**Six-axis palletizing robot arm on a floor track**

**Who and why**
- Packaging-line integrators build it into their own palletizing cells. One arm must serve several pallets along a conveyor, more than a fixed robot can reach.

**What it must do**
- Six axes, a covered linear track and a vacuum gripper for cartons.
- 45 kg at the tool flange, gripper included.
- Cartons of 430 x 390 x 235 mm and up to 20 kg, held from above.
- Set down a carton with its top 1.8 m above the floor, 1.7 m out from the arm's turning axis.
- A full 360° turn with no dead sector.
- Speeds: track 1.5 m/s; first three axes 175°/s; wrist axes 250, 250 and 360°/s.
- At least 3.3 m of usable travel.

**Limits**
- Track at most 6.3 m long and 1.4 m wide on the floor.
- At most 2.2 t complete, without the cabinet.
- Floors up to 20 mm out of level.
- Indoor packaging hall with cardboard dust; running parts of the track shielded from above.

**Must fit**
- Tool interface ISO 9409-1-80-6-M8.
- The buyer's separate drive cabinet (400 V, 24 V) and air at 6 bar.

**Safety and service**
- If control fails at full speed, the track and the arm's turn must still be stopped mechanically.
- A trapped person must be freed with motor power off.
- Any motor can be exchanged on site without taking the arm apart.

**Business**
- 100 a year. Mid-priced: buyers pay for uptime, not for special technology.
- The maker is a general machine works with cutting, forming, welding, machining, gear cutting, moulding, painting and assembly. It has regular suppliers for castings, forgings, plastics, rubber, heat treatment, electronics and motion parts.

## Design

**How long an arm, and how high**

The top of the stack sets the geometry. My gripper hangs 415 mm below the wrist centre, so for a carton top at 1.8 m the wrist stands at 2,215 mm. The shoulder is 1,155 mm above the floor and 175 mm behind the turning axis. At 1.7 m out the wrist is therefore √(1,875² + 1,060²) = 2,154 mm from the shoulder. A 1,095 mm lower arm and a forearm of 1,270 mm, raised 175 mm over the elbow, give 1,095 + 1,282 = 2,377 mm.

I could bolt the arm straight to the carriage. The shoulder would then be at 920 mm, and a level lower arm, which hangs about 150 mm below its axis there, would strike the track motor, whose top is at 810 mm. A welded riser of 235 mm lets the arm pass over it.

**Keeping weight away from the shoulder**

Axis 2 decides the masses. I estimate 65 kg for the lower arm at 0.5 m, 115 kg for the upper arm at 1.3 m, and 70 kg of wrist and payload at 2.38 m. That is 9.81 × (32.5 + 149.5 + 166.6) = 3.4 kN m, or 3.6 with the gripper held straight out. A 29 N m motor on a 161:1 cycloidal reducer gives 29 × 161 × 0.8 = 3.7 kN m.

With so little in hand, motors 5 and 6 can't sit in the wrist. With their gearheads they weigh 11.6 kg, and 1.3 m further out they would add 150 N m, which is all that is left. All three wrist motors sit over the elbow, and two concentric shafts run through the forearm. The housings from the elbow on are cast in aluminium A356. Base, frame and lower arm are ductile iron, for stiffness where mass costs little torque. At 100 a year, sand castings with milled seats beat die-casting tools, and they give hollow shapes that a weldment would need many plates for.

The other axes, at rated torque:
- Axis 1 has no weight to hold. Its 12 N m motor through 140:1 peaks at 3.4 kN m. Against roughly 890 kg m² stretched out, that reaches 175°/s in 0.8 s.
- Axis 3 needs about 1.3 kN m and has 1.6.
- Axes 4 and 5 need about 180 N m with the gripper level, and have 284 and 221.
- Axis 6 needs about 12 N m for a 20 kg carton 60 mm off centre, and has 111.

Axis 2 peaks at 9.3 kN m. Eighteen M12 screws on a 150 mm circle hold the lower arm by friction: 18 × 55 kN × 0.15 × 75 mm = 11.1 kN m, which asks for class 10.9. The reducer is rated at 3.75 kN m, and those of axes 1 and 3 at 2.0 and 1.6 against peaks of 3.4 and 4.0, so the supplier must confirm all three peaks.

**A wrist that can be pushed by hand**

Worm gears would be compact but could lock, and a trapped person could not push the wrist away. I buy three-start hypoid sets of 3:53. Their lead angle is atan(18.85 / 65.3) = 16°, so they turn backwards up to a friction of about 0.27. The price is an efficiency near 0.7. Six guarded buttons on the connection box release the arm's brakes one by one from the 24 V supply.

**A full turn, and a stop as well**

A fixed stop would cost some 15° of the turn: a 35 mm pin and a 20 mm horn meet at a radius of 205 mm. So the horn belongs to a dog that slides 29 mm either way on a rod, and the arm reaches ±180°. Behind the dog on each side stand a polyurethane washer and a steel crush tube. The drive's peak of 16.4 kN puts only 82 MPa on the tube's 200 mm², so it survives normal contact. On the washer's 313 mm² it is 52 MPa, too much for such polyurethane, so a broader washer, with a steel disc between it and the narrow tube, has to be worked out and tested.

A runaway arm brings about 4.1 kJ, and a motor that still pushes adds 16.4 kN × 44 mm = 0.7 kJ. Yielding at 71 kN over some 44 mm absorbs 3.1 kJ at best, since a folding tube bears less on average than at first yield. Hardening and friction must supply the rest, and only a drop test can show that they do. I can't build on that: the tubes must be long enough to fold by at least 4.1 kJ / (71 − 16.4 kN) = 75 mm, plus a reserve, since inertia and folding force are both estimates, and whether pin and horn still meet that far round has to be worked out.

**The track**

A ball screw is out. At a 40 mm lead it would turn at 2,250 rpm, and a 40 mm screw of this length whirls below 600. I take a module 3 rack, a 38-tooth pinion and a 10:1 gearbox, which at 1.5 m/s ask 2,510 rpm of the motor.

Four size 35 blocks run on rails 550 mm apart. When axis 2 peaks sideways, the worst block carries about 20 kN against a rating of 49.5 kN. Rails and rack lie against the milled shoulders of welded pads, because the beam's 6 mm wall is too thin to thread.

The beams are 150 x 200 x 6 mm tube. A 12 mm wall would add 320 kg and break the mass limit. Ten feet stand on floor plates with jack screws and studs. Sheet decking covers the rails, and saddles reach round its edges to the carriage plate. The rack lies just outside the deck's edge, where dust would fall on it, so a bent strip of 3 mm sheet roofs it. The strip runs 4 mm above the pinion's teeth and 9 mm below the saddles.

Limit switches trip 300 mm before the buffers. Stopping there takes 900 kg × 3.75 m/s² = 3.4 kN, and the drive peaks at 4.6. If the switches fail, the carriage brings 1,010 J and the pushing motor 230 J more over the 50 mm stroke. The motor's rotor, which I estimate at 0.0013 kg m², adds 45 J at 2,510 rpm. Two hydraulic buffers take 1,300 J, enough for these 1,285 J only if they share evenly. So four stand at each end, two above each beam. They take 2,600 J, and any one of them can bear twice its share.

**Getting wires, air and vacuum to the tool**

Floor cables run in an energy chain of 40 links beside the bed. The harness rises through the hollow reducer of axis 1, climbs the lower arm in a conduit and passes through the hollow elbow. There it twists 128° each way over 0.7 m. Air and tool cable loop over the wrist to a rotary union on the ISO flange.

The gripper is three extruded bodies with 42 bellows cups. Each cup has a ball valve that shuts it when uncovered. A carton 60 mm off centre still covers 36 cups: 36 × 66 N = 2.4 kN, against a weight of 196 N.

**Building and servicing it**

The bed is welded, its pads are milled, and it is levelled before rails, carriage and riser go on. The rack and its roof come before the rails, whose blocks would reach over the roof's foot. The track pinion is brought in from the side, under the roof, and the gearbox's shaft comes down into it. The arm then grows link by link from the base. Gear case, forearm and wrist are built on the bench. Shims set bearings and bevel gears, and an eccentric ring sets the backlash of axis 4. Motor 6 comes out through the rear cover, motor 3 through the side cover, and the track motor and motors 1 and 2 from outside. Motors 4 and 5 stand 10 mm higher than the rear opening, so the forearm has to come off for them.

**Check against the brief**

- Payload: not shown yet, as the masses are estimates. A 20 kg carton and the 22 kg gripper make 42 kg, and the cups' grip on porous card is to be tested. Axis 2 has only 4% in hand at 45 kg, so the castings must be weighed, and lightened if they exceed the estimate.
- Stack: met, 2,154 mm needed of 2,377. Full turn: met, ±180°.
- Speeds: met axis by axis, with at most 4,850 rpm at a motor (axis 3). Missed for the wrist with all three axes at full speed in the worst direction: motor 6 would need 5,150 rpm of its 5,000, so the buyer must be asked whether the controller may trim that case; if not, the ratio must change.
- Usable travel: met, 3,675 mm between the switches.
- Length and width: met, 5,644 mm over the buffers and 1,215 mm from floor plates to chain tray.
- Mass: met by estimate, 1.95 t.
- Uneven floor: met, the studs leave 27 mm of lift.
- Shielding: met for rails and rack, the deck covers the rails and the strip of sheet the rack. The energy chain lies open in its tray; whether it needs a roof is a question for the buyer.
- Tool flange, cabinet supply and 6 bar air: met, with six M8 on an 80 mm circle, sockets for 400 V and 24 V, and an 8 mm hose.
- Track stop: met by the sum, 1,285 of 2,600 J with the motor still pushing. Turning stop: missed by the sum, at best 3.1 of 4.8 kJ with the motor still pushing, and the drop test is still to come.
- Freeing a person: to be tested for the arm's turn and wrist, by hand force and while 24 V is present. Missed for axes 2 and 3, which sink when their brakes open: lifting the stretched arm takes 3.4 kN m / 2.38 m = 1.4 kN, so a hoist or hand drive has to be worked out. Missed for the track, whose brake has no button and can only be released from the cabinet. It must get a seventh guarded button, and a battery must feed all seven when the 24 V is gone. The brake board's circuit, the wire to the track motor and the battery's size and place have to be worked out. Pushing the carriage by hand is to be tested too.
- Motor exchange: missed for motors 4 and 5, which need the forearm taken off; met by layout for the others, with the arm propped for motors 2 and 3, whose brakes leave with them. The housing must stay as high and wide to its rear end as in its middle, so that the opening there lets both pass, at the cost of a changed casting and cover. The air and tool fittings hang from its roof into the motors' way, about 15 mm below their tops, so a new place for them has to be worked out too.
- Price: not costed; parts and hours must be priced before release.

Some weak spots stay open. Leaning far over, the lower arm can meet the lubricator from about 110° and the track motor from about 120°, so axis 2 needs closer end stops, or the controller must bar these zones. Some heavy places in the iron castings may hold voids; the first ones must be X-rayed, and the feeders changed if they do. Long sheet parts and castings have their edges broken by hand.

**The turning stop and trapped people come first**

Four changes are not in the model that follows: the longer crush tubes with broader washers, the seventh button with its battery, the means to lift the arm, and the higher rear end of the arm housing. The turning stop and the freeing of a person hold up its release. The base's pattern waits for the crush tubes and the arm housing's for the opening.

design.py (build123d, millimetres) builds the pieces and their assembly, and ends with product, the parts list, where each made piece names the folder of its shop programs. Its other words: bodies: what moves as one, the first standing still; joins: how the copies of a body hold; joints: a tree, each at 0 in the pose drawn; stops: copies that meet at the end of a range; loops: pins that close a linkage; couples: gears, screws, belts and cables; followers: pushed along until they touch; order: each copy with the way it comes from, and how far; show: about six seconds of the product at work; stands: false if it is held, hung or bolted down; mounted: what a wall, door or bench holds; prop: only held or worked on; pushed: stays until it is moved on; yearly: how many are made in a year; spec: the ratings, loads, sizes and flows of such a product; drives: what moves each axis; tools: tool points with their payload; harnesses: wires and cables with their ends, holds and runs, cut to length; tolerances: datums, sizes and fits that matter, by piece. Part 1 of 6:

FILE: design.py
"""Six-axis palletizing arm with a vacuum gripper, on a covered floor track."""

import math
from collections import namedtuple
from contextlib import contextmanager
from functools import cache

from build123d import *


# ---------------------------------------------------------------- axes and pose
BASE_Z = 660  # underside of the base above the floor
SHOULDER_Z, SHOULDER_OFFSET = 495, 175
LOWER_ARM, ELBOW_OFFSET, FOREARM, WRIST = 1095, 175, 1270, 135
BASE_TURN = 60  # the base's rear, from the track's direction
POSE = {1: -7, 2: 26, 3: 46, 4: 0, 5: 70, 6: 45}
RANGE = {1: (-180, 180), 2: (-90, 150), 3: (-180, 75), 4: (-400, 400), 5: (-125, 120), 6: (-400, 400)}  # axis 2 counts toward the shoulder's offset

# ---------------------------------------------------------------- shop standards
PITCH = {3: 0.5, 4: 0.7, 5: 0.8, 6: 1, 8: 1.25, 10: 1.5, 12: 1.75, 13.16: 1.337, 16: 2, 20: 2.5}
FINE = {8: 1, 12: 1.5, 16: 1.5, 33: 1.5}  # the pitch of oil fittings, screw plugs, sockets, shaft nuts and buffers
CLEAR = {3: 3.4, 4: 4.5, 5: 5.5, 6: 6.6, 8: 9, 10: 11, 12: 13.5, 16: 17.5, 20: 22}  # ISO 273
KEY = {14: (5, 2.3), 17: (5, 2.3), 20: (6, 2.8), 24: (8, 3.3), 32: (10, 3.3), 40: (6, 2.8), 42: (12, 3.3)}  # DIN 6885 width, depth in the hub; the thin-walled 40 takes the key of a 20
G_QUARTER = 13.16  # ISO 228 G1/4
PLUG_FACE, BOSS_STOCK = 21, 2  # the spot face under a screw plug, and what it takes from the boss
LEAD_IN, STOCK = 0.5, 3  # chamfer on seats and spigots; machining stock on castings
EDGE_BREAK = 0.5  # on cut edges that a hand meets
SLIP, PRESS, K5 = 0.04, 0.03, 0.01  # a spigot's clearance; a shrunk gear's interference; a ball bearing's
SHIM, NIP = 0.5, 0.2  # a shim before it is chosen to suit; how far a clamped bearing stands out of its seat
# Screws get locking sealant, and the machined joints of gear rooms flange sealant; neither is drawn

# ---------------------------------------------------------------- track
BED_LENGTH, BED_X = 5440, -540
BEAM_W, BEAM_H, BEAM_WALL, BEAM_Y, BEAM_Z = 150, 200, 6, 300, 84
BED_SIDE, BEAM_TOP = BEAM_Y + BEAM_W / 2, BEAM_Z + BEAM_H
CROSS_W, CROSS_H, CROSS_WALL, CROSS_TOP, CROSS_PITCH = 100, 150, 4, 260, 600
CROSS_LENGTH = 2 * BEAM_Y - BEAM_W
PAD_LENGTH, PAD_W, PAD_H, PAD_SEAT = 1760, 120, 20, 16
RAIL_Y, RAIL_Z, RAIL_W, RAIL_H, BLOCK_H = 275, BEAM_TOP + PAD_SEAT, 34, 29, 48  # size 35 ball guide
RAIL_LENGTH, RAIL_PITCH = 3 * PAD_LENGTH, 160  # every second hole of the rail
RACK_BACK, RACK_SIZE, RACK_MODULE, RACK_SCREW_Y = 338, 29, 3, 349
ROOF_SCREW_Y, ROOF_Z = 319, 336  # the rack's roof runs over the pinion's teeth and under the saddles
RACK_PITCH, RACK_TEETH, TRACK_TEETH, TRACK_RATIO = RACK_MODULE * math.pi, 560, 38, 10
DRIVE_X, DRIVE_Y = -300, RACK_BACK + RACK_SIZE + RACK_MODULE * (TRACK_TEETH / 2 - 1)
FELT_X, FELT_TEETH = -440, 18  # the pinion that oils the rack
FOOT_PITCH, FOOT_W, FOOT_OUT, FOOT_T, GUSSET_T, STUD_PITCH = 1080, 210, 100, 20, 15, 130
DECK_LENGTH, DECK_HALF, DECK_Z, SHEET = 1800, 332, 390, 3
BEARER_W, BEARER_T, BEARER_LENGTH, DECK_EDGE = 60, 10, 640, 15
END_T, BUFFER_Y, BUFFER_Z = 20, 280, 412.5
BUFFER, BUFFER_STROKE, BUFFER_THREAD, BUFFER_BODY, BUFFER_NUT = 70, 50, 33, 110, 6.5  # how far it stands out of the end plate, and its sizes
CARRIAGE_X, CARRIAGE_HALF, CARRIAGE_Z, CARRIAGE_T = (-680, 345), 376, 425, 25
OUTRIGGER_X, OUTRIGGER_Y = (-520, 312), 530
BLOCK_X, SADDLE_Y = (-475, 195), 357  # the blocks stay on their rails through the buffers' stroke
TRAVEL = (BED_X - BED_LENGTH / 2 + BUFFER - CARRIAGE_X[0], BED_X + BED_LENGTH / 2 - BUFFER - CARRIAGE_X[1])
BRAKING, BRACKET_T = 300, 6  # a limit switch trips this far before the buffers; the four at an end take 2600 J, and 900 kg at 1.5 m/s bring 1010
TRAY_LENGTH, TRAY_Z, TRAY_ARM, TRAY_ARM_LENGTH = 1700, 140, 40, 305
CHAIN_Y, CHAIN_W, CHAIN_H, CHAIN_PITCH, CHAIN_PIN = 610, 100, 64, 72, 18
LOWER_LINKS, BENT_PINS, UPPER_LINKS, CHAIN_FIXED = 14, 8, 19, -828
CHAIN_LINKS, CHAIN_MOVING = LOWER_LINKS + BENT_PINS - 1 + UPPER_LINKS, CHAIN_FIXED + (UPPER_LINKS - LOWER_LINKS) * CHAIN_PITCH
CHAIN_Z, CHAIN_RISE, CHAIN_CLAMP = TRAY_Z + SHEET + CHAIN_H / 2, CHAIN_PITCH / math.tan(math.pi / 2 / BENT_PINS), 30
HOOD_X, HOOD_W, HOOD_Y, SWITCH_PITCH = -170, 245, -452, 170
PUMP_X, PUMP_Y, PUMP_Z = -665, -280, 465

# ---------------------------------------------------------------- riser
RISER_T, RISER_FOOT, RISER_TOP, RISER_BOLTS, RISER_BORE = 22, (670, 690), (620, 660), (260, 290), 200
COLUMN, COLUMN_WALL, COLUMN_R = 350, 10, 30
COLUMN_H = BASE_Z - CARRIAGE_Z - 2 * RISER_T
RIB_T, RIB_OUT, RIB_PITCH = 15, 120, 220

# ---------------------------------------------------------------- base, frame and lower arm
BASE_D, BASE_DECK, BASE_SEAT, BASE_WALL, BASE_REAR = 512, 118, 138, 10, 358
LUG_ANGLES, LUG_BOLTS, LUG_END, LUG_SEAT = (60, 180, 300), (250, 284), 318, 32
BOX_W, BOX_H, BOX_DEPTH, BOX_WALL, BOX_Z = 270, 176, 88, 6, 108
GASKET, SQUEEZED = 1, 0.8
STOP_R, STOP_D, STOP_DEPTH, STOP_OUT = 205, 35, 80, 40
DOG_X, DOG_Z, DOG_T, DOG_FOOT, DOG_W, DOG_TRAVEL, DOG_BUFFER, DOG_ROD_D, CHEEK_T = 209, 138, 36, 42, 20, 29, 6, 25, 30
CRUSH_D, CRUSH_WALL, CRUSH_LENGTH = 30, 2.3, 64
TURRET_D, TURRET_Z, TURRET_FLOOR, TURRET_TOP = 368, 172, 22, 356
DISC_D, DISC_FRONT, DISC_SEAT, DISC_BACK = 424, -45, 52, 85
HUB_D, HUB_FACE, HUB_FLANGE, HUB_BACK = 350, 90, 28, 258
HEAD_D, HEAD_SEAT, HEAD_BACK, HEAD_MOUTH = 248, 154, 242, 130
ARM_FACE, ARM_PARTING, ARM_WALL, ARM_BOSS = 126, 188, 7, 256
ARM_ROWS = [(0, -160, 166, 250), (110, -128, 184, 250), (240, -104, 190, 249), (450, -92, 174, 246), (700, -88, 148, 241), (920, -92, 126, 237), (1095, -108, 112, 234)]  # along, rear, front, outer face
ARM_PORTS, PORT = [(8, 528), (2, 772)], (66, 96, 30)
ARM_LABELS = [(-24, 54, 232, 326), (-40, 66, 362, 436), (-38, 42, 590, 644), (-40, 40, 656, 710)]
ARM_CLAMPS = [(30, 240), (28, 540), (15, 830)]
DAMPER_D, DAMPER_H, DAMPER_GRIP, OVERRUN = 36, 34, 8, 0.5  # a damper is struck on its end, so many degrees past the axis's range
FLOOR_BUNDLE_D, BOX_BUNDLE_D, CONDUIT_D, HARNESS_D, WIRES_D, CABLE_D, LEAD_D = 38, 36, 30, 22, 19, 13, 10

# ---------------------------------------------------------------- gearing
Motor = namedtuple("Motor", "frame length flange pilot pcd screw shaft collar reach end_screw")
LARGE = Motor(210, 250, 18, 130, 260, 12, 32, 20, 60, 10)
MEDIUM = Motor(130, 250, 12, 110, 145, 8, 24, 20, 40, 8)
SMALL = Motor(90, 150, 8, 70, 100, 6, 14, 21, 40, 5)
Reducer = namedtuple("Reducer", "output spigot ring ring_angles ring_screw nose body depth flange seat thick pcd count screw bore pin drain", defaults=[0])
REDUCER_1 = Reducer(284, 188, 260, [a + s for a, n in ((60, 6), (228, 8)) for s in range(0, 12 * n, 12)], 12, 312, 300, 72, 368, 34, 16, 342, 20, 12, 92, pin=(130, 150), drain=280)
REDUCER_2 = Reducer(250, 120, 150, list(range(0, 360, 20)), 12, 290, 290, 102, 346, 38, 20, 320, 16, 12, 0, pin=(92, 10))
REDUCER_3 = Reducer(176, 134, 156, list(range(65, 296, 23)), 10, 196, 200, 84, 236, 34, 22, 218, 19, 8, 60, pin=(78, 45))
# Beside a spigot, which centres, one diamond pin clocks the piece (a reducer's stands at a radius and an angle); the screws carry the torque.
DiamondPin = namedtuple("DiamondPin", "head shank length land")
LINK_PIN, TOOL_PIN = DiamondPin(10, 8, 24, 3), DiamondPin(8, 6, 20, 2.5)
PIN_PLAY, PIN_PRESS = 0.01, 0.02  # the head is g6 and the shank p6, each in an H7 hole
DOWEL_SLIP, DOWEL_POSITION = 0.03, 0.03  # round dowels are pressed into one piece and slip into the other, cut with a stock oversize reamer; the zone that holds their holes
CASE_RING, CASE_GROOVE = 12.5, (1.55, 2.6)  # from a reducer's back to the O-ring under its drain; the groove's depth and width
GEAR_ROOM, MOTOR_SEAT, SLEEVE_OUT, SLEEVE_WALL, CENTRE_FACE = 46, 62, 22, 15, 18  # from a hollow reducer's output face
MAIN_MODULE, MAIN_PINION, CENTRE_1, CENTRE_3 = 1.5, 48, 118, 84
RATIO_1, RATIO_2, RATIO_3, GEARHEAD_RATIO, SHORT_RATIO = 57, 161, 95, 25, 3
MOTOR_1_R, MOTOR_3_R = (MAIN_MODULE * (MAIN_PINION + z) / 2 for z in (CENTRE_1, CENTRE_3))
MOTOR_3_ANGLE, BUSH_SEAT, BUSH_BORE = 205, 52, 30
REAR_MODULE, PINION_4, WHEEL_4, PINION_5, WHEEL_5 = 2, 22, 92, 31, 83
REAR_CENTRES, MOTOR_4_ANGLE, MOTOR_5_ANGLE = REAR_MODULE * (PINION_4 + WHEEL_4) / 2, 117, 63
GEARHEAD_LENGTH, SHORT_LENGTH, GEARHEAD_NECK, ECCENTRIC_RIM = 74, 60, 54, 6
WRIST_MODULE, SHAFT_TEETH, WRIST_TEETH, WRIST_BACKLASH = 1.25, 72, 54, 0.06
HYPOID_MODULE, HYPOID_PINION, HYPOID_OFFSET, HYPOID_RING = 2, 20.8, 36, (120, 160)
HYPOID_STARTS, HYPOID_TEETH = 3, 53  # right-handed, with a lead angle of 16 degrees: the ring drives the pinion back up to a friction of 0.27
HYPOID_RATIO = HYPOID_TEETH / HYPOID_STARTS
HYPOID_Y = math.sqrt((WRIST_MODULE * (SHAFT_TEETH + WRIST_TEETH) / 2) ** 2 - HYPOID_OFFSET ** 2)
BEVEL_MODULE, BEVEL_PINION, BEVEL_WHEEL, BEVEL_FACE = 3, 17, 24, 16
BACKLASH, SET_BACKLASH, ECCENTRIC = 0.12, 0.02, 0.15  # off a tooth at fixed centres, and where shims or an eccentric set the mesh

# ---------------------------------------------------------------- upper arm, from the elbow along the forearm
HOUSING_HALF, HOUSING_BOTTOM, HOUSING_TOP, HOUSING_WALL = 120, 68, 346, 7
HOUSING_REAR, HOUSING_FRONT, HOUSING_SIDE, REAR_COVER, BULGE = -205, 80, 124, 34, 84
PLATE_T = 15
CASE_BACK, CASE_FRONT, NOSE_END = HOUSING_FRONT + PLATE_T, 186, 322
TUBE_BACK, TUBE_FLANGE, TUBE_D, TUBE_JOURNAL, TUBE_WALL, TUBE_FLARE = 162, 965, (138, 124), 110, 6, 158
TUBE_BEARINGS, TUBE_BORES = (166, 278), (70, 84)
SHAFT_5_BACK, SHAFT_6_BACK, GEAR_PLANE_5, GEAR_PLANE_6 = 102, 122, 1049, 1071

# ---------------------------------------------------------------- wrist, from its centre
NECK_W, NECK_H, NECK_R, NECK_BACK = 230, 204, 46, TUBE_FLANGE - FOREARM
BALL_R, FORK_GAP, FORK_BACK, COVER_SEAT, COVER_D, COVER_H = 122, 100, -134, 90, 202, 35
TILT_W, TILT_FACE, RETAINER_T, STAY_R = 96, 96, 14, 61
FLANGE_D, FLANGE_PCD, FLANGE_PILOT = 100, 80, 50  # ISO 9409-1-80-6-M8

# ---------------------------------------------------------------- gripper, down from the tool flange
ADAPTER_D, ADAPTER_H, CONE_H, GRIP_PLATE_T = 150, 60, 88, 12
BODY_LENGTH, BODY_W, BODY_H, BODY_PITCH, CAP_T = 442, 130, 66, 131, 20
BODY_TOP = -ADAPTER_H - CONE_H - GRIP_PLATE_T
CUP_D, CUP_H, CUP_PITCH = 52, 54, (62, 65)
CARTON, CARTON_X = (430, 390, 235), 60


# ================================================================ places, outlines and features
X, Y, Z = Vector(1, 0, 0), Vector(0, 1, 0), Vector(0, 0, 1)
HERE, FLIP = Location(), Rot(180, 0, 0)
Cut = namedtuple("Cut", "kind place d depth cored pitch")
Plate = namedtuple("Plate", "outline t cuts windows edge", defaults=[(), (), 0])
Folded = namedtuple("Folded", "path t length cuts")
Turned = namedtuple("Turned", "profile cuts teeth", defaults=[(), None])
Lid = namedtuple("Lid", "outline height wall edge screws boss draft")
Teeth = namedtuple("Teeth", "module count z0 z1 backlash", defaults=[BACKLASH])


def facing(at, out, x=None):
    """A place at a point, with its z along out."""
    return Plane(at, x_dir=x or (Y if abs(Vector(out).X) > 0.99 else X), z_dir=out).location


def up(z):
    return Pos(0, 0, z)


def polar(r, angle, z=0):
    return Pos(r * math.cos(math.radians(angle)), r * math.sin(math.radians(angle)), z)


def ring_of(pcd, count, on=HERE, start=0):
    """Places on a pitch circle: so many evenly spaced, or at a list of angles."""
    angles = [start + 360 * k / count for k in range(count)] if isinstance(count, int) else count
    return [on * polar(pcd / 2, a) for a in angles]


def grid_of(dx, dy, nx=2, ny=2, on=HERE):
    return [on * Pos(dx * (i - (nx - 1) / 2), dy * (k - (ny - 1) / 2)) for i in range(nx) for k in range(ny)]


def each(frames, places, then=HERE):
    return [f * p * then for f in (frames if isinstance(frames, list) else [frames]) for p in places]


def point(place, *at):
    return [round(v, 4) for v in (place * Pos(*at or (0, 0, 0))).position]


def way(place, along=Z):
    return [round(v, 6) for v in (place * Pos(Vector(along).normalized())).position - place.position]


def rect(x0, x1, y0, y1, r=0):
    return [(x0, y0, r), (x1, y0, r), (x1, y1, r), (x0, y1, r)]


def centred(w, h, r=0):
    return rect(-w / 2, w / 2, -h / 2, h / 2, r)


def octagon(across, diagonal, r=0):
    a, b = across / 2, diagonal / math.sqrt(2) - across / 2
    return [(x, y, r) for x, y in ((a, -b), (a, b), (b, a), (-b, a), (-a, b), (-a, -b), (-b, -a), (b, -a))]


def hexagon(flats):
    return [tuple(polar(flats / math.sqrt(3), a).position)[:2] for a in range(0, 360, 60)]


def inset(corners, by):
    """An anticlockwise outline, moved inward."""
    out = []
    for a, b, c in zip(corners[-1:] + corners[:-1], corners, corners[1:] + corners[:1]):
        n, m = (Z.cross(Vector(*q[:2]) - Vector(*p[:2])).normalized() for p, q in ((a, b), (b, c)))
        p = Vector(*b[:2]) + (n + m) * (by / (1 + n.dot(m)))
        out.append((p.X, p.Y, max(b[2] - by, 3) if b[2:] and b[2] else 0))
    return out


def outline(corners, on=HERE):
    """A sketch through corners (x, y), or (x, y, radius) where they are round."""
    turns = []
    for a, b, c in zip(corners[-1:] + corners[:-1], corners, corners[1:] + corners[:1]):
        p = Vector(*b[:2])
        if b[2:] and b[2]:
            u, v = (Vector(*a[:2]) - p).normalized(), (Vector(*c[:2]) - p).normalized()
            half = math.acos(u.dot(v)) / 2
            turns.append((p + u * (b[2] / math.tan(half)), p + (u + v).normalized() * (b[2] / math.sin(half) - b[2]), p + v * (b[2] / math.tan(half))))
        else:
            turns.append((p,))
    edges = []
    for this, following in zip(turns, turns[1:] + turns[:1]):
        edges += [Edge.make_three_point_arc(*this)] if len(this) > 1 else []
        edges += [Edge.make_line(this[-1], following[0])] if (this[-1] - following[0]).length > 1e-6 else []
    return Face(Wire(edges)).moved(on)


def prism(corners, z0, z1, on=HERE):
    return Solid.extrude(outline(corners, up(z0)), Z * (z1 - z0)).moved(on)


def drafted(corners, z0, z1, draft, edge=0, on=HERE):
    """An outline drawn from z0 to z1 with draft, its far edge rounded."""
    solid = Solid.make_loft([outline(c, up(z)).outer_wire() for c, z in ((corners, z0), (inset(corners, abs(z1 - z0) * math.tan(math.radians(draft))), z1))], True)
    return (solid.fillet(edge, solid.edges().group_by(Axis.Z)[-1 if z1 > z0 else 0]) if edge else solid).moved(on)


def lofted(sections, on=HERE, ruled=False):
    return Solid.make_loft([outline(corners, up(z)).outer_wire() for z, corners in sections], ruled).moved(on)


def half_section(profile):
    """The sketch of a round piece, through (diameter, z) or (diameter, z, corner radius)."""
    return outline([(d / 2, *rest) for d, *rest in profile], Plane.XZ.location)


def spun(profile, on=HERE):
    return Solid.revolve(half_section(profile), 360, Axis.Z).moved(on)


def rod(d, z0, z1, on=HERE, d1=None):
    return spun([(0, z0), (d, z0), (d1 or d, z1), (0, z1)], on)


def stepped(z0, outside, inside=None, chamfer=LEAD_IN):
    """A turned profile from z0 on, by steps (diameter, up to z) or cones (diameter, up to z, diameter there), its edges chamfered."""
    def run(steps):
        starts = [z0] + [s[1] for s in steps]
        return [p for s, z in zip(steps, starts) for p in (Vector(s[0] / 2, z), Vector((s[2] if s[2:] else s[0]) / 2, s[1]))]

    corners = run(outside) + run(inside or [(0, outside[-1][1])])[::-1]
    corners = [p for p, q in zip(corners, corners[1:] + corners[:1]) if (p - q).length > 1e-6]
    profile = []
    for a, b, c in zip(corners[-1:] + corners[:-1], corners, corners[1:] + corners[:1]):
        u, v, size = (b - a).normalized(), (c - b).normalized(), min(chamfer, 0.4 * (b - a).length, 0.4 * (c - b).length)
        profile += [b - u * size, b + v * size] if b.X and size > 0.1 and u.cross(v).Z > 0.99 else [b]
    return [(round(2 * p.X, 4), round(p.Y, 4)) for p in profile]


def cuts(kind, d, depth, places, above=0, cored=0, pitch=0):
    """Machined features, each down the z of its place, and begun so far above it.
    drill (through), blind, ream; tap (blind) and thread (through), coarse unless a pitch is given; sink (a flat counterbore); seat (a bore that fits) and spot (a round face),
    both from a cored diameter; face (an open face, d = length and width); keyseat (d = width and length); window (d = length, width and corner radius); keyway; hexagon and spigot (what is left standing)."""
    return [Cut(kind, p * up(above), d, depth + above, cored, pitch or PITCH.get(d)) for p in (places if isinstance(places, list) else [places])]


def rim_face(corners):
    """The cut that takes the stock from the rim of a lid."""
    (x0, x1), (y0, y1) = ((min(v), max(v)) for v in zip(*(c[:2] for c in corners)))
    return cuts("face", (x1 - x0 + 12, y1 - y0 + 12), 0, Pos((x0 + x1) / 2, (y0 + y1) / 2) * FLIP, STOCK)


def counterbored(size, depth, places, sunk):
    return cuts("sink", {5: 10, 6: 11, 8: 15, 10: 18}[size], sunk, places) + cuts("drill", CLEAR[size], depth - sunk, each(HERE, places, up(-sunk)))


def plug_port(places, gallery=0, skin=STOCK):
    """For a DIN 908 plug M12 x 1.5: a spot face through the cast skin for its seal, and a thread through a wall or into a gallery so long."""
    hole = cuts("drill", 8, gallery, places) + cuts("tap", 12, 12, places, pitch=FINE[12]) if gallery else cuts("thread", 12, 14, places, pitch=FINE[12])
    return cuts("sink", PLUG_FACE, 0, places, skin) + hole


def witness(places):
    """Marks on the two sides of a joint, in line when its axis stands at zero: the turn counter is set by them."""
    return cuts("blind", 3, 1.5, places, 2)


def lead_in(d):
    """The chamfer of a seat; the largest let an O-ring in."""
    return 3 * LEAD_IN if d > 250 else LEAD_IN


def cutter(cut):
    kind, place, d, depth, _, pitch = cut
    if kind == "tap":
        core, floor = d - pitch, -depth - 2 * pitch
        return spun([(0, floor), (core, floor), (core, -depth), (d, -depth), (d, 0), (0, 0)], place)
    if kind == "blind":
        return spun([(0, -depth - 0.3 * d), (d, -depth), (d, 0), (0, 0)], place)
    if kind == "seat":
        return spun([(0, -depth), (d, -depth), (d, -lead_in(d)), (d + 2 * lead_in(d), 0), (0, 0)], place)
    if kind in ("face", "window"):
        return prism(centred(*d), -depth, 0, place)
    if kind == "keyseat":
        return prism(centred(d[1], d[0], d[0] / 2), -depth, 0, place)
    if kind == "keyway":
        return prism(rect(0, d / 2 + KEY[d][1], -KEY[d][0] / 2, KEY[d][0] / 2), -depth, 0, place)
    if kind == "hexagon":
        return rod(1.3 * d, -depth, 0, place).cut(prism(hexagon(d), -depth, 0, place))
    if kind == "spigot":
        return spun([(d, -depth), (2 * d, -depth), (2 * d, 0), (d - 2 * LEAD_IN, 0), (d, -LEAD_IN)], place)
    return rod(d, -depth, 0, place)


def machine(features):
    """Takes the features from the part that is being built, like ones together."""
    for like in dict.fromkeys((c.kind, c.d) for c in features):
        add([cutter(c) for c in features if (c.kind, c.d) == like], mode=Mode.SUBTRACT)


def threads(features):
    return [{"male": False, "d": c.d, "pitch": c.pitch, "from": point(c.place), "to": point(c.place, 0, 0, -c.depth)} for c in features if c.kind in ("tap", "thread")]


def stud(d, length, pitch=0):
    return [{"male": True, "d": d, "pitch": pitch or PITCH[d], "from": [0, 0, 0], "to": [0, 0, -length]}]


def tooth_flank(module, count, backlash):
    """Radius and half angle of a 20 degree involute tooth: at its root, and at the foot, middle and tip of its flank."""
    pitch, angle = module * count / 2, math.radians(20)
    base, root, tip = pitch * math.cos(angle), pitch - 1.25 * module, pitch + module

    def half(r):
        roll = math.acos(min(base / r, 1))
        return (math.pi * module / 2 - backlash) / (2 * pitch) + math.tan(angle) - angle - math.tan(roll) + roll

    foot = max(base, root)
    return [(r, half(r)) for r in (root, foot, (foot + tip) / 2, tip)]


def gear_outline(module, count, z, backlash):
    flank, edges = tooth_flank(module, count, backlash), []
    for k in range(count):
        rise, fall, following = ([polar(r, 360 * n / count + side * math.degrees(a), z).position for r, a in flank] for n, side in ((k, -1), (k, 1), (k + 1, -1)))
        edges += [Edge.make_three_point_arc(*rise[1:]), Edge.make_line(rise[3], fall[3]), Edge.make_three_point_arc(*fall[:0:-1]), Edge.make_line(fall[0], following[0])]
        edges += [Edge.make_line(*side[:2]) for side in (rise, fall) if flank[1][0] > flank[0][0]]
    return Face(Wire(edges))


def turned_part(piece):
    with BuildPart() as part:
        revolve(half_section(piece.profile), Axis.Z)
        machine(piece.cuts)
        if piece.teeth:
            module, count, z0, z1, backlash = piece.teeth
            gaps = Face(Wire.make_circle(module * (count / 2 + 2), Plane.XY.offset(z0)), [gear_outline(module, count, z0, backlash).outer_wire()])
            extrude(gaps, z1 - z0, dir=Z, mode=Mode.SUBTRACT)
    return part.part


def plate_part(piece):
    with BuildPart() as part:
        if isinstance(piece.outline, list):
            extrude(outline(piece.outline), piece.t, dir=Z)
        else:
            add(rod(piece.outline, 0, piece.t))
        for window in piece.windows:
            extrude(outline(window), piece.t, dir=Z, mode=Mode.SUBTRACT)
        if piece.edge:
            chamfer(part.faces().filter_by(Axis.Z).edges(), piece.edge)
        machine(piece.cuts)
    return part.part


def bend_radius(t):
    return 1.25 * t


def folded_part(piece):
    """Sheet bent along x. The path is one of its faces in (y, z); the metal lies to the left of it."""
    path, t = [Vector(*p) for p in piece.path], piece.t
    normals = [Z.cross(b - a).normalized() for a, b in zip(path, path[1:])]
    near, far = [], []
    for p, n, m in zip(path, normals[:1] + normals, normals + normals[-1:]):
        q, turn = p + (n + m) * (t / (1 + n.dot(m))), round(n.cross(m).Z, 3)
        near.append((p.X, p.Y, turn and bend_radius(t) + t * (turn > 0)))
        far.append((q.X, q.Y, turn and bend_radius(t) + t * (turn < 0)))
    with BuildPart() as part:
        extrude(outline(near + far[::-1], Plane.YZ.location), piece.length / 2, both=True)
        machine(piece.cuts)
    return part.part


def box_tube(w, h, wall, r, length, features=()):
    with BuildPart() as tube:
        with BuildSketch():
            RectangleRounded(w, h, r)
            RectangleRounded(w - 2 * wall, h - 2 * wall, r - wall, mode=Mode.SUBTRACT)
        extrude(amount=length)
        machine(features)
    return tube.part


def machined(casting, features):
    with BuildPart() as part:
        add(casting)
        machine(features)
    return part.part


def across(y, x=0, z=0):
    """A place on a link's side that faces +y."""
    return facing((x, y, z), Y)


def near_side(y, x=0, z=0):
    """A place that faces -y; its own x and y are the link's x and z."""
    return facing((x, y, z), -Y)


def ahead(x, y=0, z=0):
    """A place that faces +x; its own x and y are the link's y and z."""
    return facing((x, y, z), X)


AT_BASE = up(BASE_Z) * Rot(0, 0, BASE_TURN)
AT_FRAME = AT_BASE * Rot(0, 0, POSE[1])
SHOULDER = Pos(-SHOULDER_OFFSET, 0, SHOULDER_Z)
AT_ARM = AT_FRAME * SHOULDER * Rot(0, -POSE[2], 0)
AT_HOUSING = AT_ARM * up(LOWER_ARM) * Rot(0, POSE[3], 0)
AXIS_4 = ahead(0, 0, ELBOW_OFFSET)
AT_CASE = AT_HOUSING * AXIS_4
AT_WRIST = AT_HOUSING * Pos(FOREARM, 0, ELBOW_OFFSET)
AT_TILT = AT_WRIST * Rot(0, POSE[5], 0)
AT_FLANGE = AT_TILT * facing((0, 0, 0), X, Z) * Rot(0, 0, POSE[6])
AT_TOOL = AT_FLANGE * up(WRIST) * FLIP


# ================================================================ standard parts
def make_screw(d, length):
    """ISO 4762."""
    head, key = {3: (5.5, 2.5), 4: (7, 3), 5: (8.5, 4), 6: (10, 5), 8: (13, 6), 10: (16, 8), 12: (18, 10), 16: (24, 14), 20: (30, 17)}[d]
    with BuildPart() as screw:
        revolve(half_section([(0, -length), (d - 1, -length), (d, 0.5 - length), (d, 0), (head, 0), (head, 0.9 * d), (head - 0.2 * d, d), (0, d)]), Axis.Z)
        extrude(outline(hexagon(key), up(0.45 * d)), d, dir=Z, mode=Mode.SUBTRACT)
    return screw.part


def make_button_screw(d, length):
    """ISO 7380."""
    head, key = {5: (9.5, 3), 6: (10.5, 4), 8: (14, 5)}[d]
    with BuildPart() as screw:
        revolve(half_section([(0, -length), (d - 1, -length), (d, 0.5 - length), (d, 0), (head, 0), (head, 0.55 * d, 0.45 * d), (0, 0.55 * d)]), Axis.Z)
        extrude(outline(hexagon(key), up(0.2 * d)), d, dir=Z, mode=Mode.SUBTRACT)
    return screw.part


def make_set_screw(d, length, flats, height):
    """ISO 4017, threaded up to its head."""
    with BuildPart() as screw:
        add(make_nut(d, flats, height))
        revolve(half_section(stepped(-length, [(d, 0), (d + 2, height)])), Axis.Z)
    return screw.part


def make_grub_screw(d, length):
    """ISO 4026."""
    with BuildPart() as screw:
        revolve(half_section(stepped(-length, [(d, 0)], chamfer=1)), Axis.Z)
        extrude(outline(hexagon(d / 2)), 0.6 * d, dir=-Z, mode=Mode.SUBTRACT)
    return screw.part


def make_nut(d, flats, height):
    with BuildPart() as nut:
        extrude(outline(hexagon(flats)), height, dir=Z)
        revolve(half_section([(d, 0), (flats - 1, 0), (1.2 * flats, 2), (1.2 * flats, height - 2), (flats - 1, height), (d, height)]), Axis.Z, mode=Mode.INTERSECT)
    return nut.part


def make_ring(bore, outside, width):
    return turned_part(Turned(stepped(0, [(outside, width)], [(bore, width)], 0)))


def make_pin(d, z0, z1):
    return turned_part(Turned(stepped(z0, [(d, z1)])))


def make_diamond_pin(size):
    """Its round shank lies below z = 0 and is pressed home. The head is relieved along x, bears on two lands, and has a cone to lead it in."""
    half, head, shank, flank = size.length / 2, size.head - PIN_PLAY, size.shank + PIN_PRESS, math.radians(30)
    tip = math.sqrt(head ** 2 - size.land ** 2) / 2 + size.land / 2 / math.tan(flank)
    with BuildPart() as pin:
        extrude(outline([(0, -tip), (tip * math.tan(flank), 0), (0, tip), (-tip * math.tan(flank), 0)]), half, dir=Z)
        revolve(half_section([(0, 0), (head, 0), (head, half - 3), (head - 2, half), (0, half)]), Axis.Z, mode=Mode.INTERSECT)
        revolve(half_section([(0, -half), (shank - 2 * LEAD_IN, -half), (shank, LEAD_IN - half), (shank, 0), (0, 0)]), Axis.Z)
    return pin.part


def make_key(width, length):
    """DIN 6885 A, on the floor of its seat."""
    return plate_part(Plate(centred(length, width, width / 2), width))


def make_bearing_ring(bore, outside, width, outer):
    """One ring of a rolling bearing; the rolling set is a ridge on the inner one."""
    mid, rise, gap = (bore + outside) / 2, (outside - bore) / 8, 0.06 if outer else 0
    race = [(mid + rise * side + gap, width * z) for side, z in ((1 if outer else -1, 0), (1 if outer else -1, 0.15), (0, 0.15), (0, 0.3), (1.5, 0.5), (0, 0.7), (0, 0.85), (1 if outer else -1, 0.85), (1 if outer else -1, 1))]
    seat, edge = (outside, -0.6) if outer else (bore, 0.6)
    return turned_part(Turned(race + [(seat + edge, width), (seat, width - 0.3), (seat, 0.3), (seat + edge, 0)]))


def make_seal(shaft, outside, width):
    """DIN 3760 A, its open side toward +z: 0.3 over its bore, and its lip as it lies on the shaft."""
    wall, outside = (outside - shaft) / 4, outside + 0.3
    return turned_part(Turned([(shaft + wall, 0), (outside, 0), (outside, width), (outside - wall, width), (outside - wall, 0.3 * width), (shaft + 2 * wall, 0.3 * width), (shaft + wall, 0.9 * width), (shaft, 0.9 * width), (shaft, 0.6 * width)]))


def make_plug(d, head, length):
    """DIN 908 screw plug."""
    with BuildPart() as plug:
        revolve(half_section(stepped(-length, [(d, 0), (head, 4)])), Axis.Z)
        extrude(outline(hexagon(d / 2)), 4, dir=Z, mode=Mode.SUBTRACT)
    return plug.part


CLAMP_H, CLAMP_STUD, ELBOW_H = 26, 10, 16
BULKHEAD, BULKHEAD_THREAD = 34, 20  # from a feed-through's collar to its inner mouth; its thread M16 x 1.5


def make_clamp(bore):
    """A lined pipe clamp on an M8 stud; the cable runs along x."""
    with BuildPart() as clamp:
        add(rod(8, -CLAMP_STUD, 0))
        extrude(outline(hexagon(14)), CLAMP_H, dir=Z)
        add(rod(bore + 8, -10, 10, ahead(0, 0, CLAMP_H)))
        add(prism(centred(14, bore + 22, 3), CLAMP_H - 3, CLAMP_H + 3))
        add(rod(bore, -11, 11, ahead(0, 0, CLAMP_H)), mode=Mode.SUBTRACT)
    return clamp.part


def make_fitting(thread, hose, elbow=False):
    """A push-in fitting; an elbow's mouth looks along x."""
    body, bore = hose + 6, 0.6 * min(thread, hose)
    with BuildPart() as fitting:
        revolve(half_section(stepped(-6, [(thread, 0), (body, 24)])), Axis.Z)
        extrude(outline(hexagon(max(body, thread) + 2)), 5, dir=Z)
        if elbow:
            add(rod(body - 1, 0, 20, ahead(0, 0, ELBOW_H)))
            add(rod(bore - 0.5, 0, 20, ahead(0, 0, ELBOW_H)), mode=Mode.SUBTRACT)
        add(rod(bore, -6, 20 if elbow else 24), mode=Mode.SUBTRACT)
    return fitting.part


def make_bulkhead_fitting(elbow=False):
    """For an 8 mm hose on both sides of a wall."""
    with BuildPart() as fitting:
        add(make_fitting(16, 8, elbow))
        revolve(half_section(stepped(-BULKHEAD, [(14, -BULKHEAD_THREAD), (16, -4)], [(4.8, -4)])), Axis.Z)
    return fitting.part


def make_damper():
    return turned_part(Turned(stepped(0, [(DAMPER_D, DAMPER_H)], [(CLEAR[8], DAMPER_GRIP), (14, DAMPER_H)], 1.5)))


def make_damper_pad():
    with BuildPart() as pad:
        add(drafted(centred(64, 56, 6), 0, 18, 5, 3))
        machine(counterbored(8, 18, [up(18)], 8))
    return pad.part


# ================================================================ servo motors and reducers: the flange face is z = 0
def motor_screws(m, on=HERE):
    return ring_of(m.pcd, 4, on, 45)


def motor_body(m, grow=0):
    return octagon(m.frame - 4 + grow, m.pcd - 2 * m.screw - 4 + grow, 4)


def motor_flange(m):
    return octagon(m.frame, m.pcd + 2.5 * m.screw)


def motor_parts(m):
    """Diameter and ends of the stator, the brake and the resolver."""
    return {name: (d * m.frame, -z0 * m.length, -z1 * m.length) for name, d, z0, z1 in (("stator", 0.82, 0.6, 0.12), ("brake", 0.72, 0.8, 0.64), ("resolver", 0.42, 0.94, 0.85))}


def motor_socket(m, side=0):
    """The mouth of the power (1) or the resolver (-1) socket: in the end of a small motor, and under a box on the side of the others."""
    return Pos(0, -14 * side, -m.length - 10) * FLIP if m is SMALL else Pos(m.frame / 2 + 17, 17 * side, 44 - m.length)


LID_SCREWS = [Pos(x, y) for a, b in ((92, 48), (48, 92)) for x in (-a, a) for y in (-b, b)]


def motor_cuts(m):
    lid = cuts("tap", 5, 12, each(up(-m.length) * FLIP, LID_SCREWS)) if m is LARGE else []
    return cuts("drill", CLEAR[m.screw], m.flange, motor_screws(m)) + lid


def shaft_cuts(m):
    return cuts("tap", m.end_screw, 2.2 * m.end_screw, up(m.reach))


def shaft_key(d, z0, z1):
    return prism(rect(d / 2 - 2, d / 2 + KEY[d][1] - 0.3, -KEY[d][0] / 2, KEY[d][0] / 2), z0, z1)


def make_motor_case(m):
    with BuildPart() as case:
        extrude(outline(motor_flange(m)), m.flange, dir=-Z)
        extrude(outline(motor_body(m)), m.length, dir=-Z)
        add([prism(motor_body(m, 4), -m.length * z0, -m.length * z1) for z0, z1 in ((1, 0.83), (0.82, 0.7))])  # end shields
        add([prism(rect(m.frame / 2 - 4, m.frame / 2 - 0.5, y - 2, y + 2), -0.7 * m.length, -m.flange, Rot(0, 0, a)) for a in range(0, 360, 90) for y in (motor_body(m)[0][1] + 6, motor_body(m)[1][1] - 6)])  # ribs
        revolve(half_section(stepped(-1, [(m.pilot - SLIP, 4)])), Axis.Z)
        if m is SMALL:
            add([prism(centred(*size), -10, 0, motor_socket(m, side)) for side, size in ((1, (18, 14)), (-1, (14, 11)))])
        else:
            add(prism([(-24, -30), (14, -30, 13), (14, 30, 13), (-24, 30)], -42, -8, motor_socket(m)))
            add([rod(23, -8, 0, motor_socket(m, side)) for side in (1, -1)])
            add([rod(7, -1, 2, p) for a in (90, 180, 270) for p in grid_of(0.3 * m.frame, 0.18 * m.length, on=Rot(0, 0, a) * ahead(m.frame / 2, 0, -0.85 * m.length))])  # screw heads
        add([rod(*room) for room in motor_parts(m).values()], mode=Mode.SUBTRACT)
        add(rod(m.shaft + 6.1, -0.96 * m.length, 4), mode=Mode.SUBTRACT)
        machine(motor_cuts(m))
    return case.part


def make_motor_part(m, name):
    d, z0, z1 = motor_parts(m)[name]
    with BuildPart() as part:
        revolve(half_section(stepped(z0, [(d, z1)], [(m.shaft + 8 if name == "brake" else 0.62 * d, z1)])), Axis.Z)
        if name == "brake":
            add(rod(0.86 * d, z1 - 10, z1 - 5), mode=Mode.SUBTRACT)
    return part.part


def make_motor_rotor(m):
    with BuildPart() as rotor:
        revolve(half_section(stepped(-0.95 * m.length, [(m.shaft + 6, m.collar), (m.shaft, m.reach)])), Axis.Z)
        for name, (d, z0, z1) in motor_parts(m).items():
            add(rod(0.82 * d, z1 - 9.7, z1 - 5.3) if name == "brake" else rod(0.62 * d - 1.5, z0 + 2, z1 - 2))
        add(shaft_key(m.shaft, m.collar + 1, m.reach - 1))
        machine(shaft_cuts(m))
    return rotor.part


def pin_seat(r, on=HERE):
    """Where the diamond pin stands in the output's face; its x points away from the spigot."""
    radius, angle = r.pin
    return on * Rot(0, 0, angle) * Pos(radius, 0)


def output_cuts(r):
    return cuts("tap", r.ring_screw, 24, ring_of(r.ring, r.ring_angles)) + cuts("ream", LINK_PIN.shank, LINK_PIN.length / 2 + 1, pin_seat(r))


def reducer_drain(r):
    return Rot(0, 0, r.drain) * ahead(r.body / 2, 0, 20 - r.depth)


def case_screws(r, on=HERE):
    return ring_of(r.pcd, r.count, on * up(r.thick - r.seat))


def sleeve_screws(r, on=HERE):
    return ring_of(r.bore + SLEEVE_WALL + 3, 6, on * up(SLEEVE_OUT))


def sleeve_cuts(r):
    return cuts("tap", 5, 12, sleeve_screws(r))


def output_profile(r, gap):
    """Where the output runs in the case, with the ridge of its main bearings."""
    return [(r.output + gap, -r.depth), (r.output + gap, -0.7 * r.depth), (r.output + 12 + gap, -0.6 * r.depth), (r.output + 12 + gap, -0.4 * r.depth), (r.output + gap, -0.3 * r.depth)]


def make_reducer_case(r):
    top, ring, (deep, wide) = r.thick - r.seat, CASE_RING - r.depth, CASE_GROOVE
    groove = [(r.body - SLIP, ring + wide / 2), (r.body - 2 * deep, ring + wide / 2), (r.body - 2 * deep, ring - wide / 2), (r.body - SLIP, ring - wide / 2)] if r.drain else []
    outside = [(r.output + 0.1, -6), (r.nose, -6), (r.nose, top), (r.flange, top), (r.flange, -r.seat), (r.body - SLIP, -r.seat), *groove, (r.body - SLIP, 1 - r.depth), (r.body - 2, -r.depth)]
    return turned_part(Turned(output_profile(r, 0.1) + outside, cuts("drill", CLEAR[r.screw], r.thick, case_screws(r)) + cuts("drill", 6, 10, [reducer_drain(r)] if r.drain else [])))


def make_reducer_output(r):
    bore = r.bore + 2 * SLEEVE_WALL + 0.1
    inside = [(bore, 5), (bore, -r.depth)] if r.bore else [(0, 5), (0, -30), (52, -30), (52, -r.depth)]
    return turned_part(Turned(output_profile(r, 0) + [(r.output, 0), (r.spigot - SLIP, 0), (r.spigot - SLIP, 4), (r.spigot - 2, 5)] + inside, output_cuts(r)))


def make_reducer_sleeve(r):
    return turned_part(Turned(stepped(12 - r.depth, [(r.bore + 2 * SLEEVE_WALL, SLEEVE_OUT), (r.bore + 4 - SLIP, SLEEVE_OUT + 4)], [(r.bore, SLEEVE_OUT + 4)]), sleeve_cuts(r)))


def make_reducer_seal(r):
    """It closes the output's bore round the cable tube; the lip is drawn free, 2 under the tube."""
    return make_seal(r.bore - 4, r.bore + 2 * SLEEVE_WALL + 0.1, 10)


def make_input_gear():
    return turned_part(Turned(stepped(LARGE.collar, [(50, 66), (40, 86)], [(LARGE.shaft, 62), (CLEAR[10], 86)]), cuts("keyway", LARGE.shaft, 42, up(62)), Teeth(2, 18, 66, 86)))


GEARHEAD = SMALL._replace(length=GEARHEAD_LENGTH, shaft=20, collar=56, reach=85, end_screw=6)  # two stages, on motor 4
SHORT_GEARHEAD = SMALL._replace(length=SHORT_LENGTH)  # one stage, on motors 5 and 6
TRACK_GEARBOX = Motor(141, 135, 12, 130, 165, 10, 42, 60, 122, 12)


def gearbox_input(g):
    """Where the motor sits; on the track it is turned, to leave the gearbox's screws free."""
    return up(-g.length) * Rot(0, 0, 135 * (g is TRACK_GEARBOX))


def gearbox_cuts(g, m):
    return cuts("drill", CLEAR[g.screw], g.flange, motor_screws(g)) + cuts("thread", m.screw, 16, motor_screws(m, gearbox_input(g) * FLIP))


def hub_screw(m):
    return across(5, -m.shaft / 2 - 5, m.collar + 9)


def hub_cuts(m):
    return cuts("sink", 9, 0, hub_screw(m), 20) + cuts("drill", CLEAR[5], 5, hub_screw(m)) + cuts("thread", 5, 16, hub_screw(m) * up(-5.75))


def gearbox_room(g, m):
    """For the input and the output, with the hole through which a key reaches the clamp."""
    steps = [(m.pilot, 5 - g.length), (m.shaft + 27, m.reach + 8.1 - g.length), (g.shaft + 6.1, g.collar)]
    return [spun(stepped(-g.length, steps, chamfer=0)), rod(10, 0, m.frame, gearbox_input(g) * hub_screw(m))]


def make_gearbox_case(g, m):
    with BuildPart() as case:
        extrude(outline(motor_flange(g)), g.flange, dir=-Z)
        extrude(outline(motor_flange(m), gearbox_input(g)), 16, dir=Z)
        revolve(half_section(stepped(-g.length + 1, [(m.frame - 4, 0), (g.pilot - SLIP, g.collar / 4)])), Axis.Z)
        add(gearbox_room(g, m), mode=Mode.SUBTRACT)
        machine(gearbox_cuts(g, m))
    return case.part


def make_gearhead_case(g):
    """The motor's screws pass through its square body; its neck carries the output bearings up to the pinion."""
    with BuildPart() as case:
        extrude(outline(motor_flange(g)), g.length, dir=-Z)
        revolve(half_section(stepped(-1, [(g.pilot - SLIP, 14), (GEARHEAD_NECK, g.collar - 3)])), Axis.Z)
        add(gearbox_room(g, SMALL), mode=Mode.SUBTRACT)
        machine(cuts("drill", CLEAR[g.screw], g.length, motor_screws(g)))
    return case.part


def make_gearbox_input(m):
    """The clamping hub and sun gear on the motor's shaft."""
    with BuildPart() as hub:
        revolve(half_section(stepped(m.collar, [(m.shaft + 26, m.reach + 3), (m.shaft, m.reach + 16)], [(m.shaft, m.reach), (0, m.reach + 16)], 0)), Axis.Z)
        add([shaft_key(m.shaft, m.collar, m.reach), prism(rect(-m.frame, 0, -0.75, 0.75), m.collar, m.reach)], mode=Mode.SUBTRACT)
        machine(hub_cuts(m))
    return hub.part


def make_gearbox_output(g, m):
    with BuildPart() as shaft:
        revolve(half_section(stepped(m.reach + 3.3 - g.length, [(m.shaft + 26, m.reach + 8 - g.length), (g.shaft + 6, g.collar), (g.shaft, g.reach)], [(m.shaft + 0.4, m.reach + 16.3 - g.length), (0, g.reach)])), Axis.Z)
        add(shaft_key(g.shaft, g.collar + 1, g.reach - 1))
        machine(shaft_cuts(g))
    return shaft.part


# ================================================================ track bed
BED = Pos(BED_X, 0, 0)
SIDES = [BED, BED * Rot(0, 0, 180)]
RAIL_SCREWS = grid_of(RAIL_PITCH, 0, PAD_LENGTH // RAIL_PITCH, 1, Pos(0, RAIL_Y, RAIL_Z))
RACK_SCREWS = grid_of(PAD_LENGTH / 8, 0, 8, 1, Pos(0, RACK_SCREW_Y, RAIL_Z))
ROOF_SCREWS = grid_of(PAD_LENGTH / 4, 0, 4, 1, Pos(0, ROOF_SCREW_Y, BEAM_TOP + PAD_H))
RACK_ROOF = Folded([(RAIL_Y + 36, BEAM_TOP + PAD_H), (RACK_BACK - 2, BEAM_TOP + PAD_H), (RACK_BACK - 2, ROOF_Z), (RACK_BACK + RACK_SIZE + 7, ROOF_Z)], SHEET, PAD_LENGTH - 1,
                   cuts("drill", CLEAR[6], SHEET, each(HERE, ROOF_SCREWS, up(SHEET))))  # its foot stands on the rib between rail and rack
PADS = grid_of(PAD_LENGTH, 0, 3, 1)
PAD_SEATS = [(BEAM_Y - PAD_W / 2 - 1, RAIL_Y + RAIL_W / 2), (RACK_BACK, BEAM_Y + PAD_W / 2 + 1)]
PAD_CUTS = (  # the rib that stays between the two seats is the shoulder of both rail and rack
    [cut for y0, y1 in PAD_SEATS for cut in cuts("face", (PAD_LENGTH, y1 - y0), 0, Pos(0, (y0 + y1) / 2, RAIL_Z), PAD_H - PAD_SEAT)]
    + cuts("thread", 8, PAD_SEAT, RAIL_SCREWS + RACK_SCREWS) + cuts("thread", 6, PAD_H, ROOF_SCREWS))
# A bearer lies under every end of a deck sheet, from lip to lip, and ties it to the next sheet
STATIONS = grid_of(CROSS_PITCH, 0, 8, 1, BED) + grid_of(3 * DECK_LENGTH - BEARER_W, 0, 2, 1, BED)
DECK_SCREWS, BEARER_SCREWS, BEARER_Z = grid_of(0, 340, 1, 2), grid_of(0, 280, 1, 2, Pos(6, 0)), DECK_Z - SHEET - BEARER_T
DECK_SUPPORT = Folded([(20, BEARER_Z), (-25, BEARER_Z), (-25, CROSS_TOP), (20, CROSS_TOP)], BRACKET_T, 400, cuts("drill", CLEAR[6], BRACKET_T, each(Rot(0, 0, 90) * up(BEARER_Z), BEARER_SCREWS)))
DECK_BEARER = Plate(centred(BEARER_W, BEARER_LENGTH), BEARER_T, cuts("thread", 6, 0, each(grid_of(2 * DECK_EDGE, 0, 2, 1), DECK_SCREWS) + BEARER_SCREWS, BEARER_T))
DECK_HOLES = each([p for span in (CROSS_PITCH, DECK_LENGTH) for p in grid_of(span - 2 * DECK_EDGE, 0, 2, 1, up(DECK_Z))], DECK_SCREWS)
DECK = Folded([(DECK_HALF, DECK_Z - 19), (DECK_HALF, DECK_Z), (-DECK_HALF, DECK_Z), (-DECK_HALF, DECK_Z - 19)], SHEET, DECK_LENGTH - 1, cuts("drill", 8, SHEET, DECK_HOLES))
BUFFERS = each(grid_of(2 * BUFFER_Y, 0, 2, 1, Pos(0, BUFFER_Z, END_T)), grid_of(80, 0, 2, 1))  # two above each beam
BED_EARTH = Pos(200, 130, END_T)
END_PLATE = Plate(rect(-BED_SIDE - 10, BED_SIDE + 10, BEAM_Z - 10, BUFFER_Z + 40, 8), END_T, cuts("drill", BUFFER_THREAD + 1, END_T, BUFFERS) + cuts("thread", 6, END_T, BED_EARTH), edge=EDGE_BREAK)
FOOT_JACK = Pos(0, BED_SIDE + 58, FOOT_T)
FOOT_STUDS = grid_of(STUD_PITCH, 0, 2, 1, FOOT_JACK)
FOOT_SHELF = Plate(rect(-FOOT_W / 2, FOOT_W / 2, BED_SIDE, BED_SIDE + FOOT_OUT), FOOT_T, cuts("thread", 20, FOOT_T, FOOT_JACK) + cuts("drill", 20, FOOT_T, FOOT_STUDS))

GUSSET = Plate([(0, 0), (FOOT_OUT, 0), (FOOT_OUT, 40, 6), (20, 112, 6), (0, 112)], GUSSET_T)
FLOOR_PLATE = Plate(rect(-155, 155, BED_SIDE + 10, BED_SIDE + 150, 10), FOOT_T, cuts("thread", 16, FOOT_T, FOOT_STUDS) + cuts("drill", 20, FOOT_T, grid_of(245, 0, 2, 1, FOOT_JACK * Pos(0, 55))))
TRAY_SCREW = Pos(0, CHAIN_Y + CHAIN_W / 2 + 9, TRAY_Z)
TRAY_ARMS, TRAYS = grid_of(1600, 0, 2, 1), grid_of(TRAY_LENGTH, 0, 3, 1, BED)
TRAY_PAD = Plate(rect(-45, 45, -66, 24, 6), 4)  # spreads the arm's load on the beam's wall
TRAY_ARM_CUTS = cuts("drill", CLEAR[6], 4, facing((0, -TRAY_ARM / 2, TRAY_SCREW.position.Y - BED_SIDE - TRAY_PAD.t), -Y))
CHAIN_SCREWS = grid_of(0, 60, 1, 2, Pos(0, CHAIN_Y))
TRAY = Folded([(CHAIN_Y - 65, TRAY_Z + 60), (CHAIN_Y - 65, TRAY_Z), (CHAIN_Y + 80, TRAY_Z), (CHAIN_Y + 80, TRAY_Z + 125)], SHEET, TRAY_LENGTH - 1,
              cuts("drill", 8, SHEET, each(TRAY_ARMS, [TRAY_SCREW], up(SHEET))) + cuts("drill", CLEAR[6], SHEET, each(Pos(CHAIN_FIXED - BED_X, 0, TRAY_Z + SHEET), CHAIN_SCREWS)))
FLAG = Plate(centred(BRAKING + 60, 30, 2), 25)


def make_beam():
    return box_tube(BEAM_W, BEAM_H, BEAM_WALL, 2 * BEAM_WALL, BED_LENGTH)


def make_cross_member():
    return box_tube(CROSS_W, CROSS_H, CROSS_WALL, 2 * CROSS_WALL, CROSS_LENGTH)


def make_tray_arm():
    return box_tube(TRAY_ARM, TRAY_ARM, 4, 8, TRAY_ARM_LENGTH, TRAY_ARM_CUTS)


def make_rail_pad():
    with BuildPart() as pad:
        extrude(outline(centred(PAD_LENGTH, PAD_W), Pos(0, BEAM_Y, BEAM_TOP)), PAD_H, dir=Z)
        machine(PAD_CUTS)
    return pad.part


def rail_section(play):
    half = [(RAIL_W / 2 + play, 0), (RAIL_W / 2 + play, 13), (12.5 + play, 17), (12.5 + play, 20), (RAIL_W / 2 + play, 23), (RAIL_W / 2 + play, RAIL_H + play)]
    return outline(half + [(-y, z) for y, z in half[::-1]], ahead(0, RAIL_Y, RAIL_Z))


def make_rail():
    with BuildPart() as rail:
        extrude(rail_section(0), RAIL_LENGTH / 2, both=True)
        machine(counterbored(8, RAIL_H, each(PADS, RAIL_SCREWS, up(RAIL_H)), 12))
    return rail.part


BLOCK_TOP = Pos(0, RAIL_Y, RAIL_Z + BLOCK_H)
BLOCK_SCREWS = grid_of(62, 82, on=BLOCK_TOP)
BLOCK_CUTS = cuts("thread", 10, 18, BLOCK_SCREWS)


def make_guide_block():
    with BuildPart() as block:
        add([prism(centred(80, 100), -18, 0, BLOCK_TOP), prism(centred(80, 68), -40.5, 0, BLOCK_TOP), prism(centred(112, 66), -40, -2, BLOCK_TOP)])
        extrude(rail_section(0.05), 60, both=True, mode=Mode.SUBTRACT)
        machine(BLOCK_CUTS + cuts("drill", 4, 8, BLOCK_TOP))  # with its oil port
    return block.part


def make_rack():
    line, slope = RACK_BACK + RACK_SIZE - RACK_MODULE, math.tan(math.radians(20))
    flank = [(side * (RACK_PITCH / 4 - BACKLASH / 2 - h * slope), line + h) for side, h in ((1, -1.25 * RACK_MODULE), (1, RACK_MODULE), (-1, RACK_MODULE), (-1, -1.25 * RACK_MODULE))]
    teeth = [(RACK_PITCH * (RACK_TEETH / 2 - k - 0.5) + x, y) for k in range(RACK_TEETH) for x, y in flank]
    ends = [(-RAIL_LENGTH / 2, flank[0][1]), (-RAIL_LENGTH / 2, RACK_BACK), (RAIL_LENGTH / 2, RACK_BACK), (RAIL_LENGTH / 2, flank[0][1])]
    with BuildPart() as rack:
        extrude(outline(ends + teeth, up(RAIL_Z)), RACK_SIZE, dir=Z)
        machine(counterbored(8, RACK_SIZE, each(PADS, RACK_SCREWS, up(RACK_SIZE)), 8))
    return rack.part


def make_buffer():
    """A threaded body below z = 0, its rod and its button."""
    return turned_part(Turned(stepped(-BUFFER_BODY, [(BUFFER_THREAD, 0), (10, BUFFER_STROKE), (25, BUFFER - BUFFER_NUT - 1.5)], chamfer=1)))


BUFFER_NUT_CUTS = cuts("thread", BUFFER_THREAD, BUFFER_NUT, up(BUFFER_NUT), pitch=FINE[BUFFER_THREAD])


def make_buffer_nut():
    return plate_part(Plate([(*p, 2) for p in hexagon(39)], BUFFER_NUT, BUFFER_NUT_CUTS))


def chain_angles(rolled=0):
    """The angle at each pin of the energy chain, when its bend has rolled so many links toward +x."""
    return [180 / BENT_PINS * (0 <= k + rolled - LOWER_LINKS < BENT_PINS) for k in range(CHAIN_LINKS + 1)]


def chain_places():
    """The fixed end, the links and the moving end: x runs along each, and y into the bend."""
    places = [facing((CHAIN_FIXED + CHAIN_PITCH / 2, CHAIN_Y, CHAIN_Z), Y, -X)]
    for angle in chain_angles():
        places.append(places[-1] * Pos(CHAIN_PITCH, 0) * Rot(0, 0, angle))
    return places


def make_chain_link(end=0):
    """A link; or the fixed (-1) or moving (1) end, with its foot and its cable clamp."""
    r, outer, inner, lap, middle = CHAIN_H / 2 - 1, CHAIN_W / 2, CHAIN_W / 2 - 10, 16, Pos(CHAIN_PITCH / 2, 0)
    with BuildPart() as link:
        extrude(outline(rect(lap, CHAIN_PITCH - lap, -r, r), up(inner)), outer - inner, dir=Z)
        for pin, z in ((HERE, inner), (Pos(CHAIN_PITCH, 0) * Rot(0, 0, 180), outer - 4.9)):
            add(rod(2 * r + 1, inner, outer, pin), mode=Mode.SUBTRACT)
            add(prism([(-r, -r, r - 1), (r + 2, -r), (r + 2, r), (-r, r, r - 1)], z, z + 4.9, pin))
            add(rod(CHAIN_PIN + 0.5 * (z > inner), inner, outer, pin), mode=Mode.SUBTRACT)
        mirror(about=Plane.XY)
        if end:
            on = middle * Rot(0, 0, 90 - 90 * end)
            add([prism(bar, -outer, outer, on) for bar in (rect(-12, CHAIN_CLAMP, r - 3, r + 1), rect(CHAIN_CLAMP - 6, CHAIN_CLAMP + 6, -r, r + 1))])
            add([prism(rect(CHAIN_CLAMP + 6, CHAIN_PITCH, -CHAIN_H, CHAIN_H), -outer, outer, on), rod(FLOOR_BUNDLE_D, -7, 7, on * ahead(CHAIN_CLAMP))], mode=Mode.SUBTRACT)
            machine(cuts("drill", CLEAR[6], 4, each(on * across(r + 1) * Pos(0, -CHAIN_Y), CHAIN_SCREWS)))
        else:
            add([prism(bar, -inner, inner) for bar in (rect(8, CHAIN_PITCH - lap, -r, 4 - r), rect(lap, CHAIN_PITCH - lap - 4, r - 4, r))])  # cross bars
    return link.part


# ================================================================ carriage and riser
PLATE_Z = CARRIAGE_Z - CARRIAGE_T
BLOCKS = [Pos(x, 0) * Rot(0, 0, a) for a in (0, 180) for x in BLOCK_X]
SADDLE_LENGTH, SADDLE_FOOT = 140, 20
SADDLE_SPAN = (RAIL_Y - 54, RACK_BACK, SADDLE_Y + 15)
SADDLE_SCREWS, OIL_WAY = grid_of(90, 0, 2, 1, Pos(0, SADDLE_Y)), Pos(0, SADDLE_Y)
OIL_GALLERY, OIL_RINGS = across(SADDLE_SPAN[2], 0, RAIL_Z + BLOCK_H + SADDLE_FOOT / 2), [BLOCK_TOP * FLIP, up(PLATE_Z) * OIL_WAY]
SADDLE_CUTS = (
    cuts("face", (SADDLE_LENGTH, 140), 0, Pos(0, SADDLE_SPAN[1] - 70, RAIL_Z + BLOCK_H + SADDLE_FOOT), PLATE_Z - RAIL_Z - BLOCK_H - SADDLE_FOOT)
    + counterbored(10, SADDLE_FOOT, each(HERE, BLOCK_SCREWS, up(SADDLE_FOOT)), 11) + cuts("tap", 12, 24, each(up(PLATE_Z), SADDLE_SCREWS))
    # Oil runs down, along a plugged gallery, and down again to the block's port; an O-ring closes each joint.
    + cuts("drill", 5, PLATE_Z - OIL_GALLERY.position.Z, OIL_RINGS[1]) + cuts("blind", 8, SADDLE_SPAN[2] - RAIL_Y + 4, OIL_GALLERY) + cuts("tap", G_QUARTER, 9.5, OIL_GALLERY)
    + cuts("drill", 5, SADDLE_FOOT / 2, OIL_RINGS[0]) + cuts("sink", 10, 1.6, OIL_RINGS))
SKIRT_H, GUARD_H = 116, 146
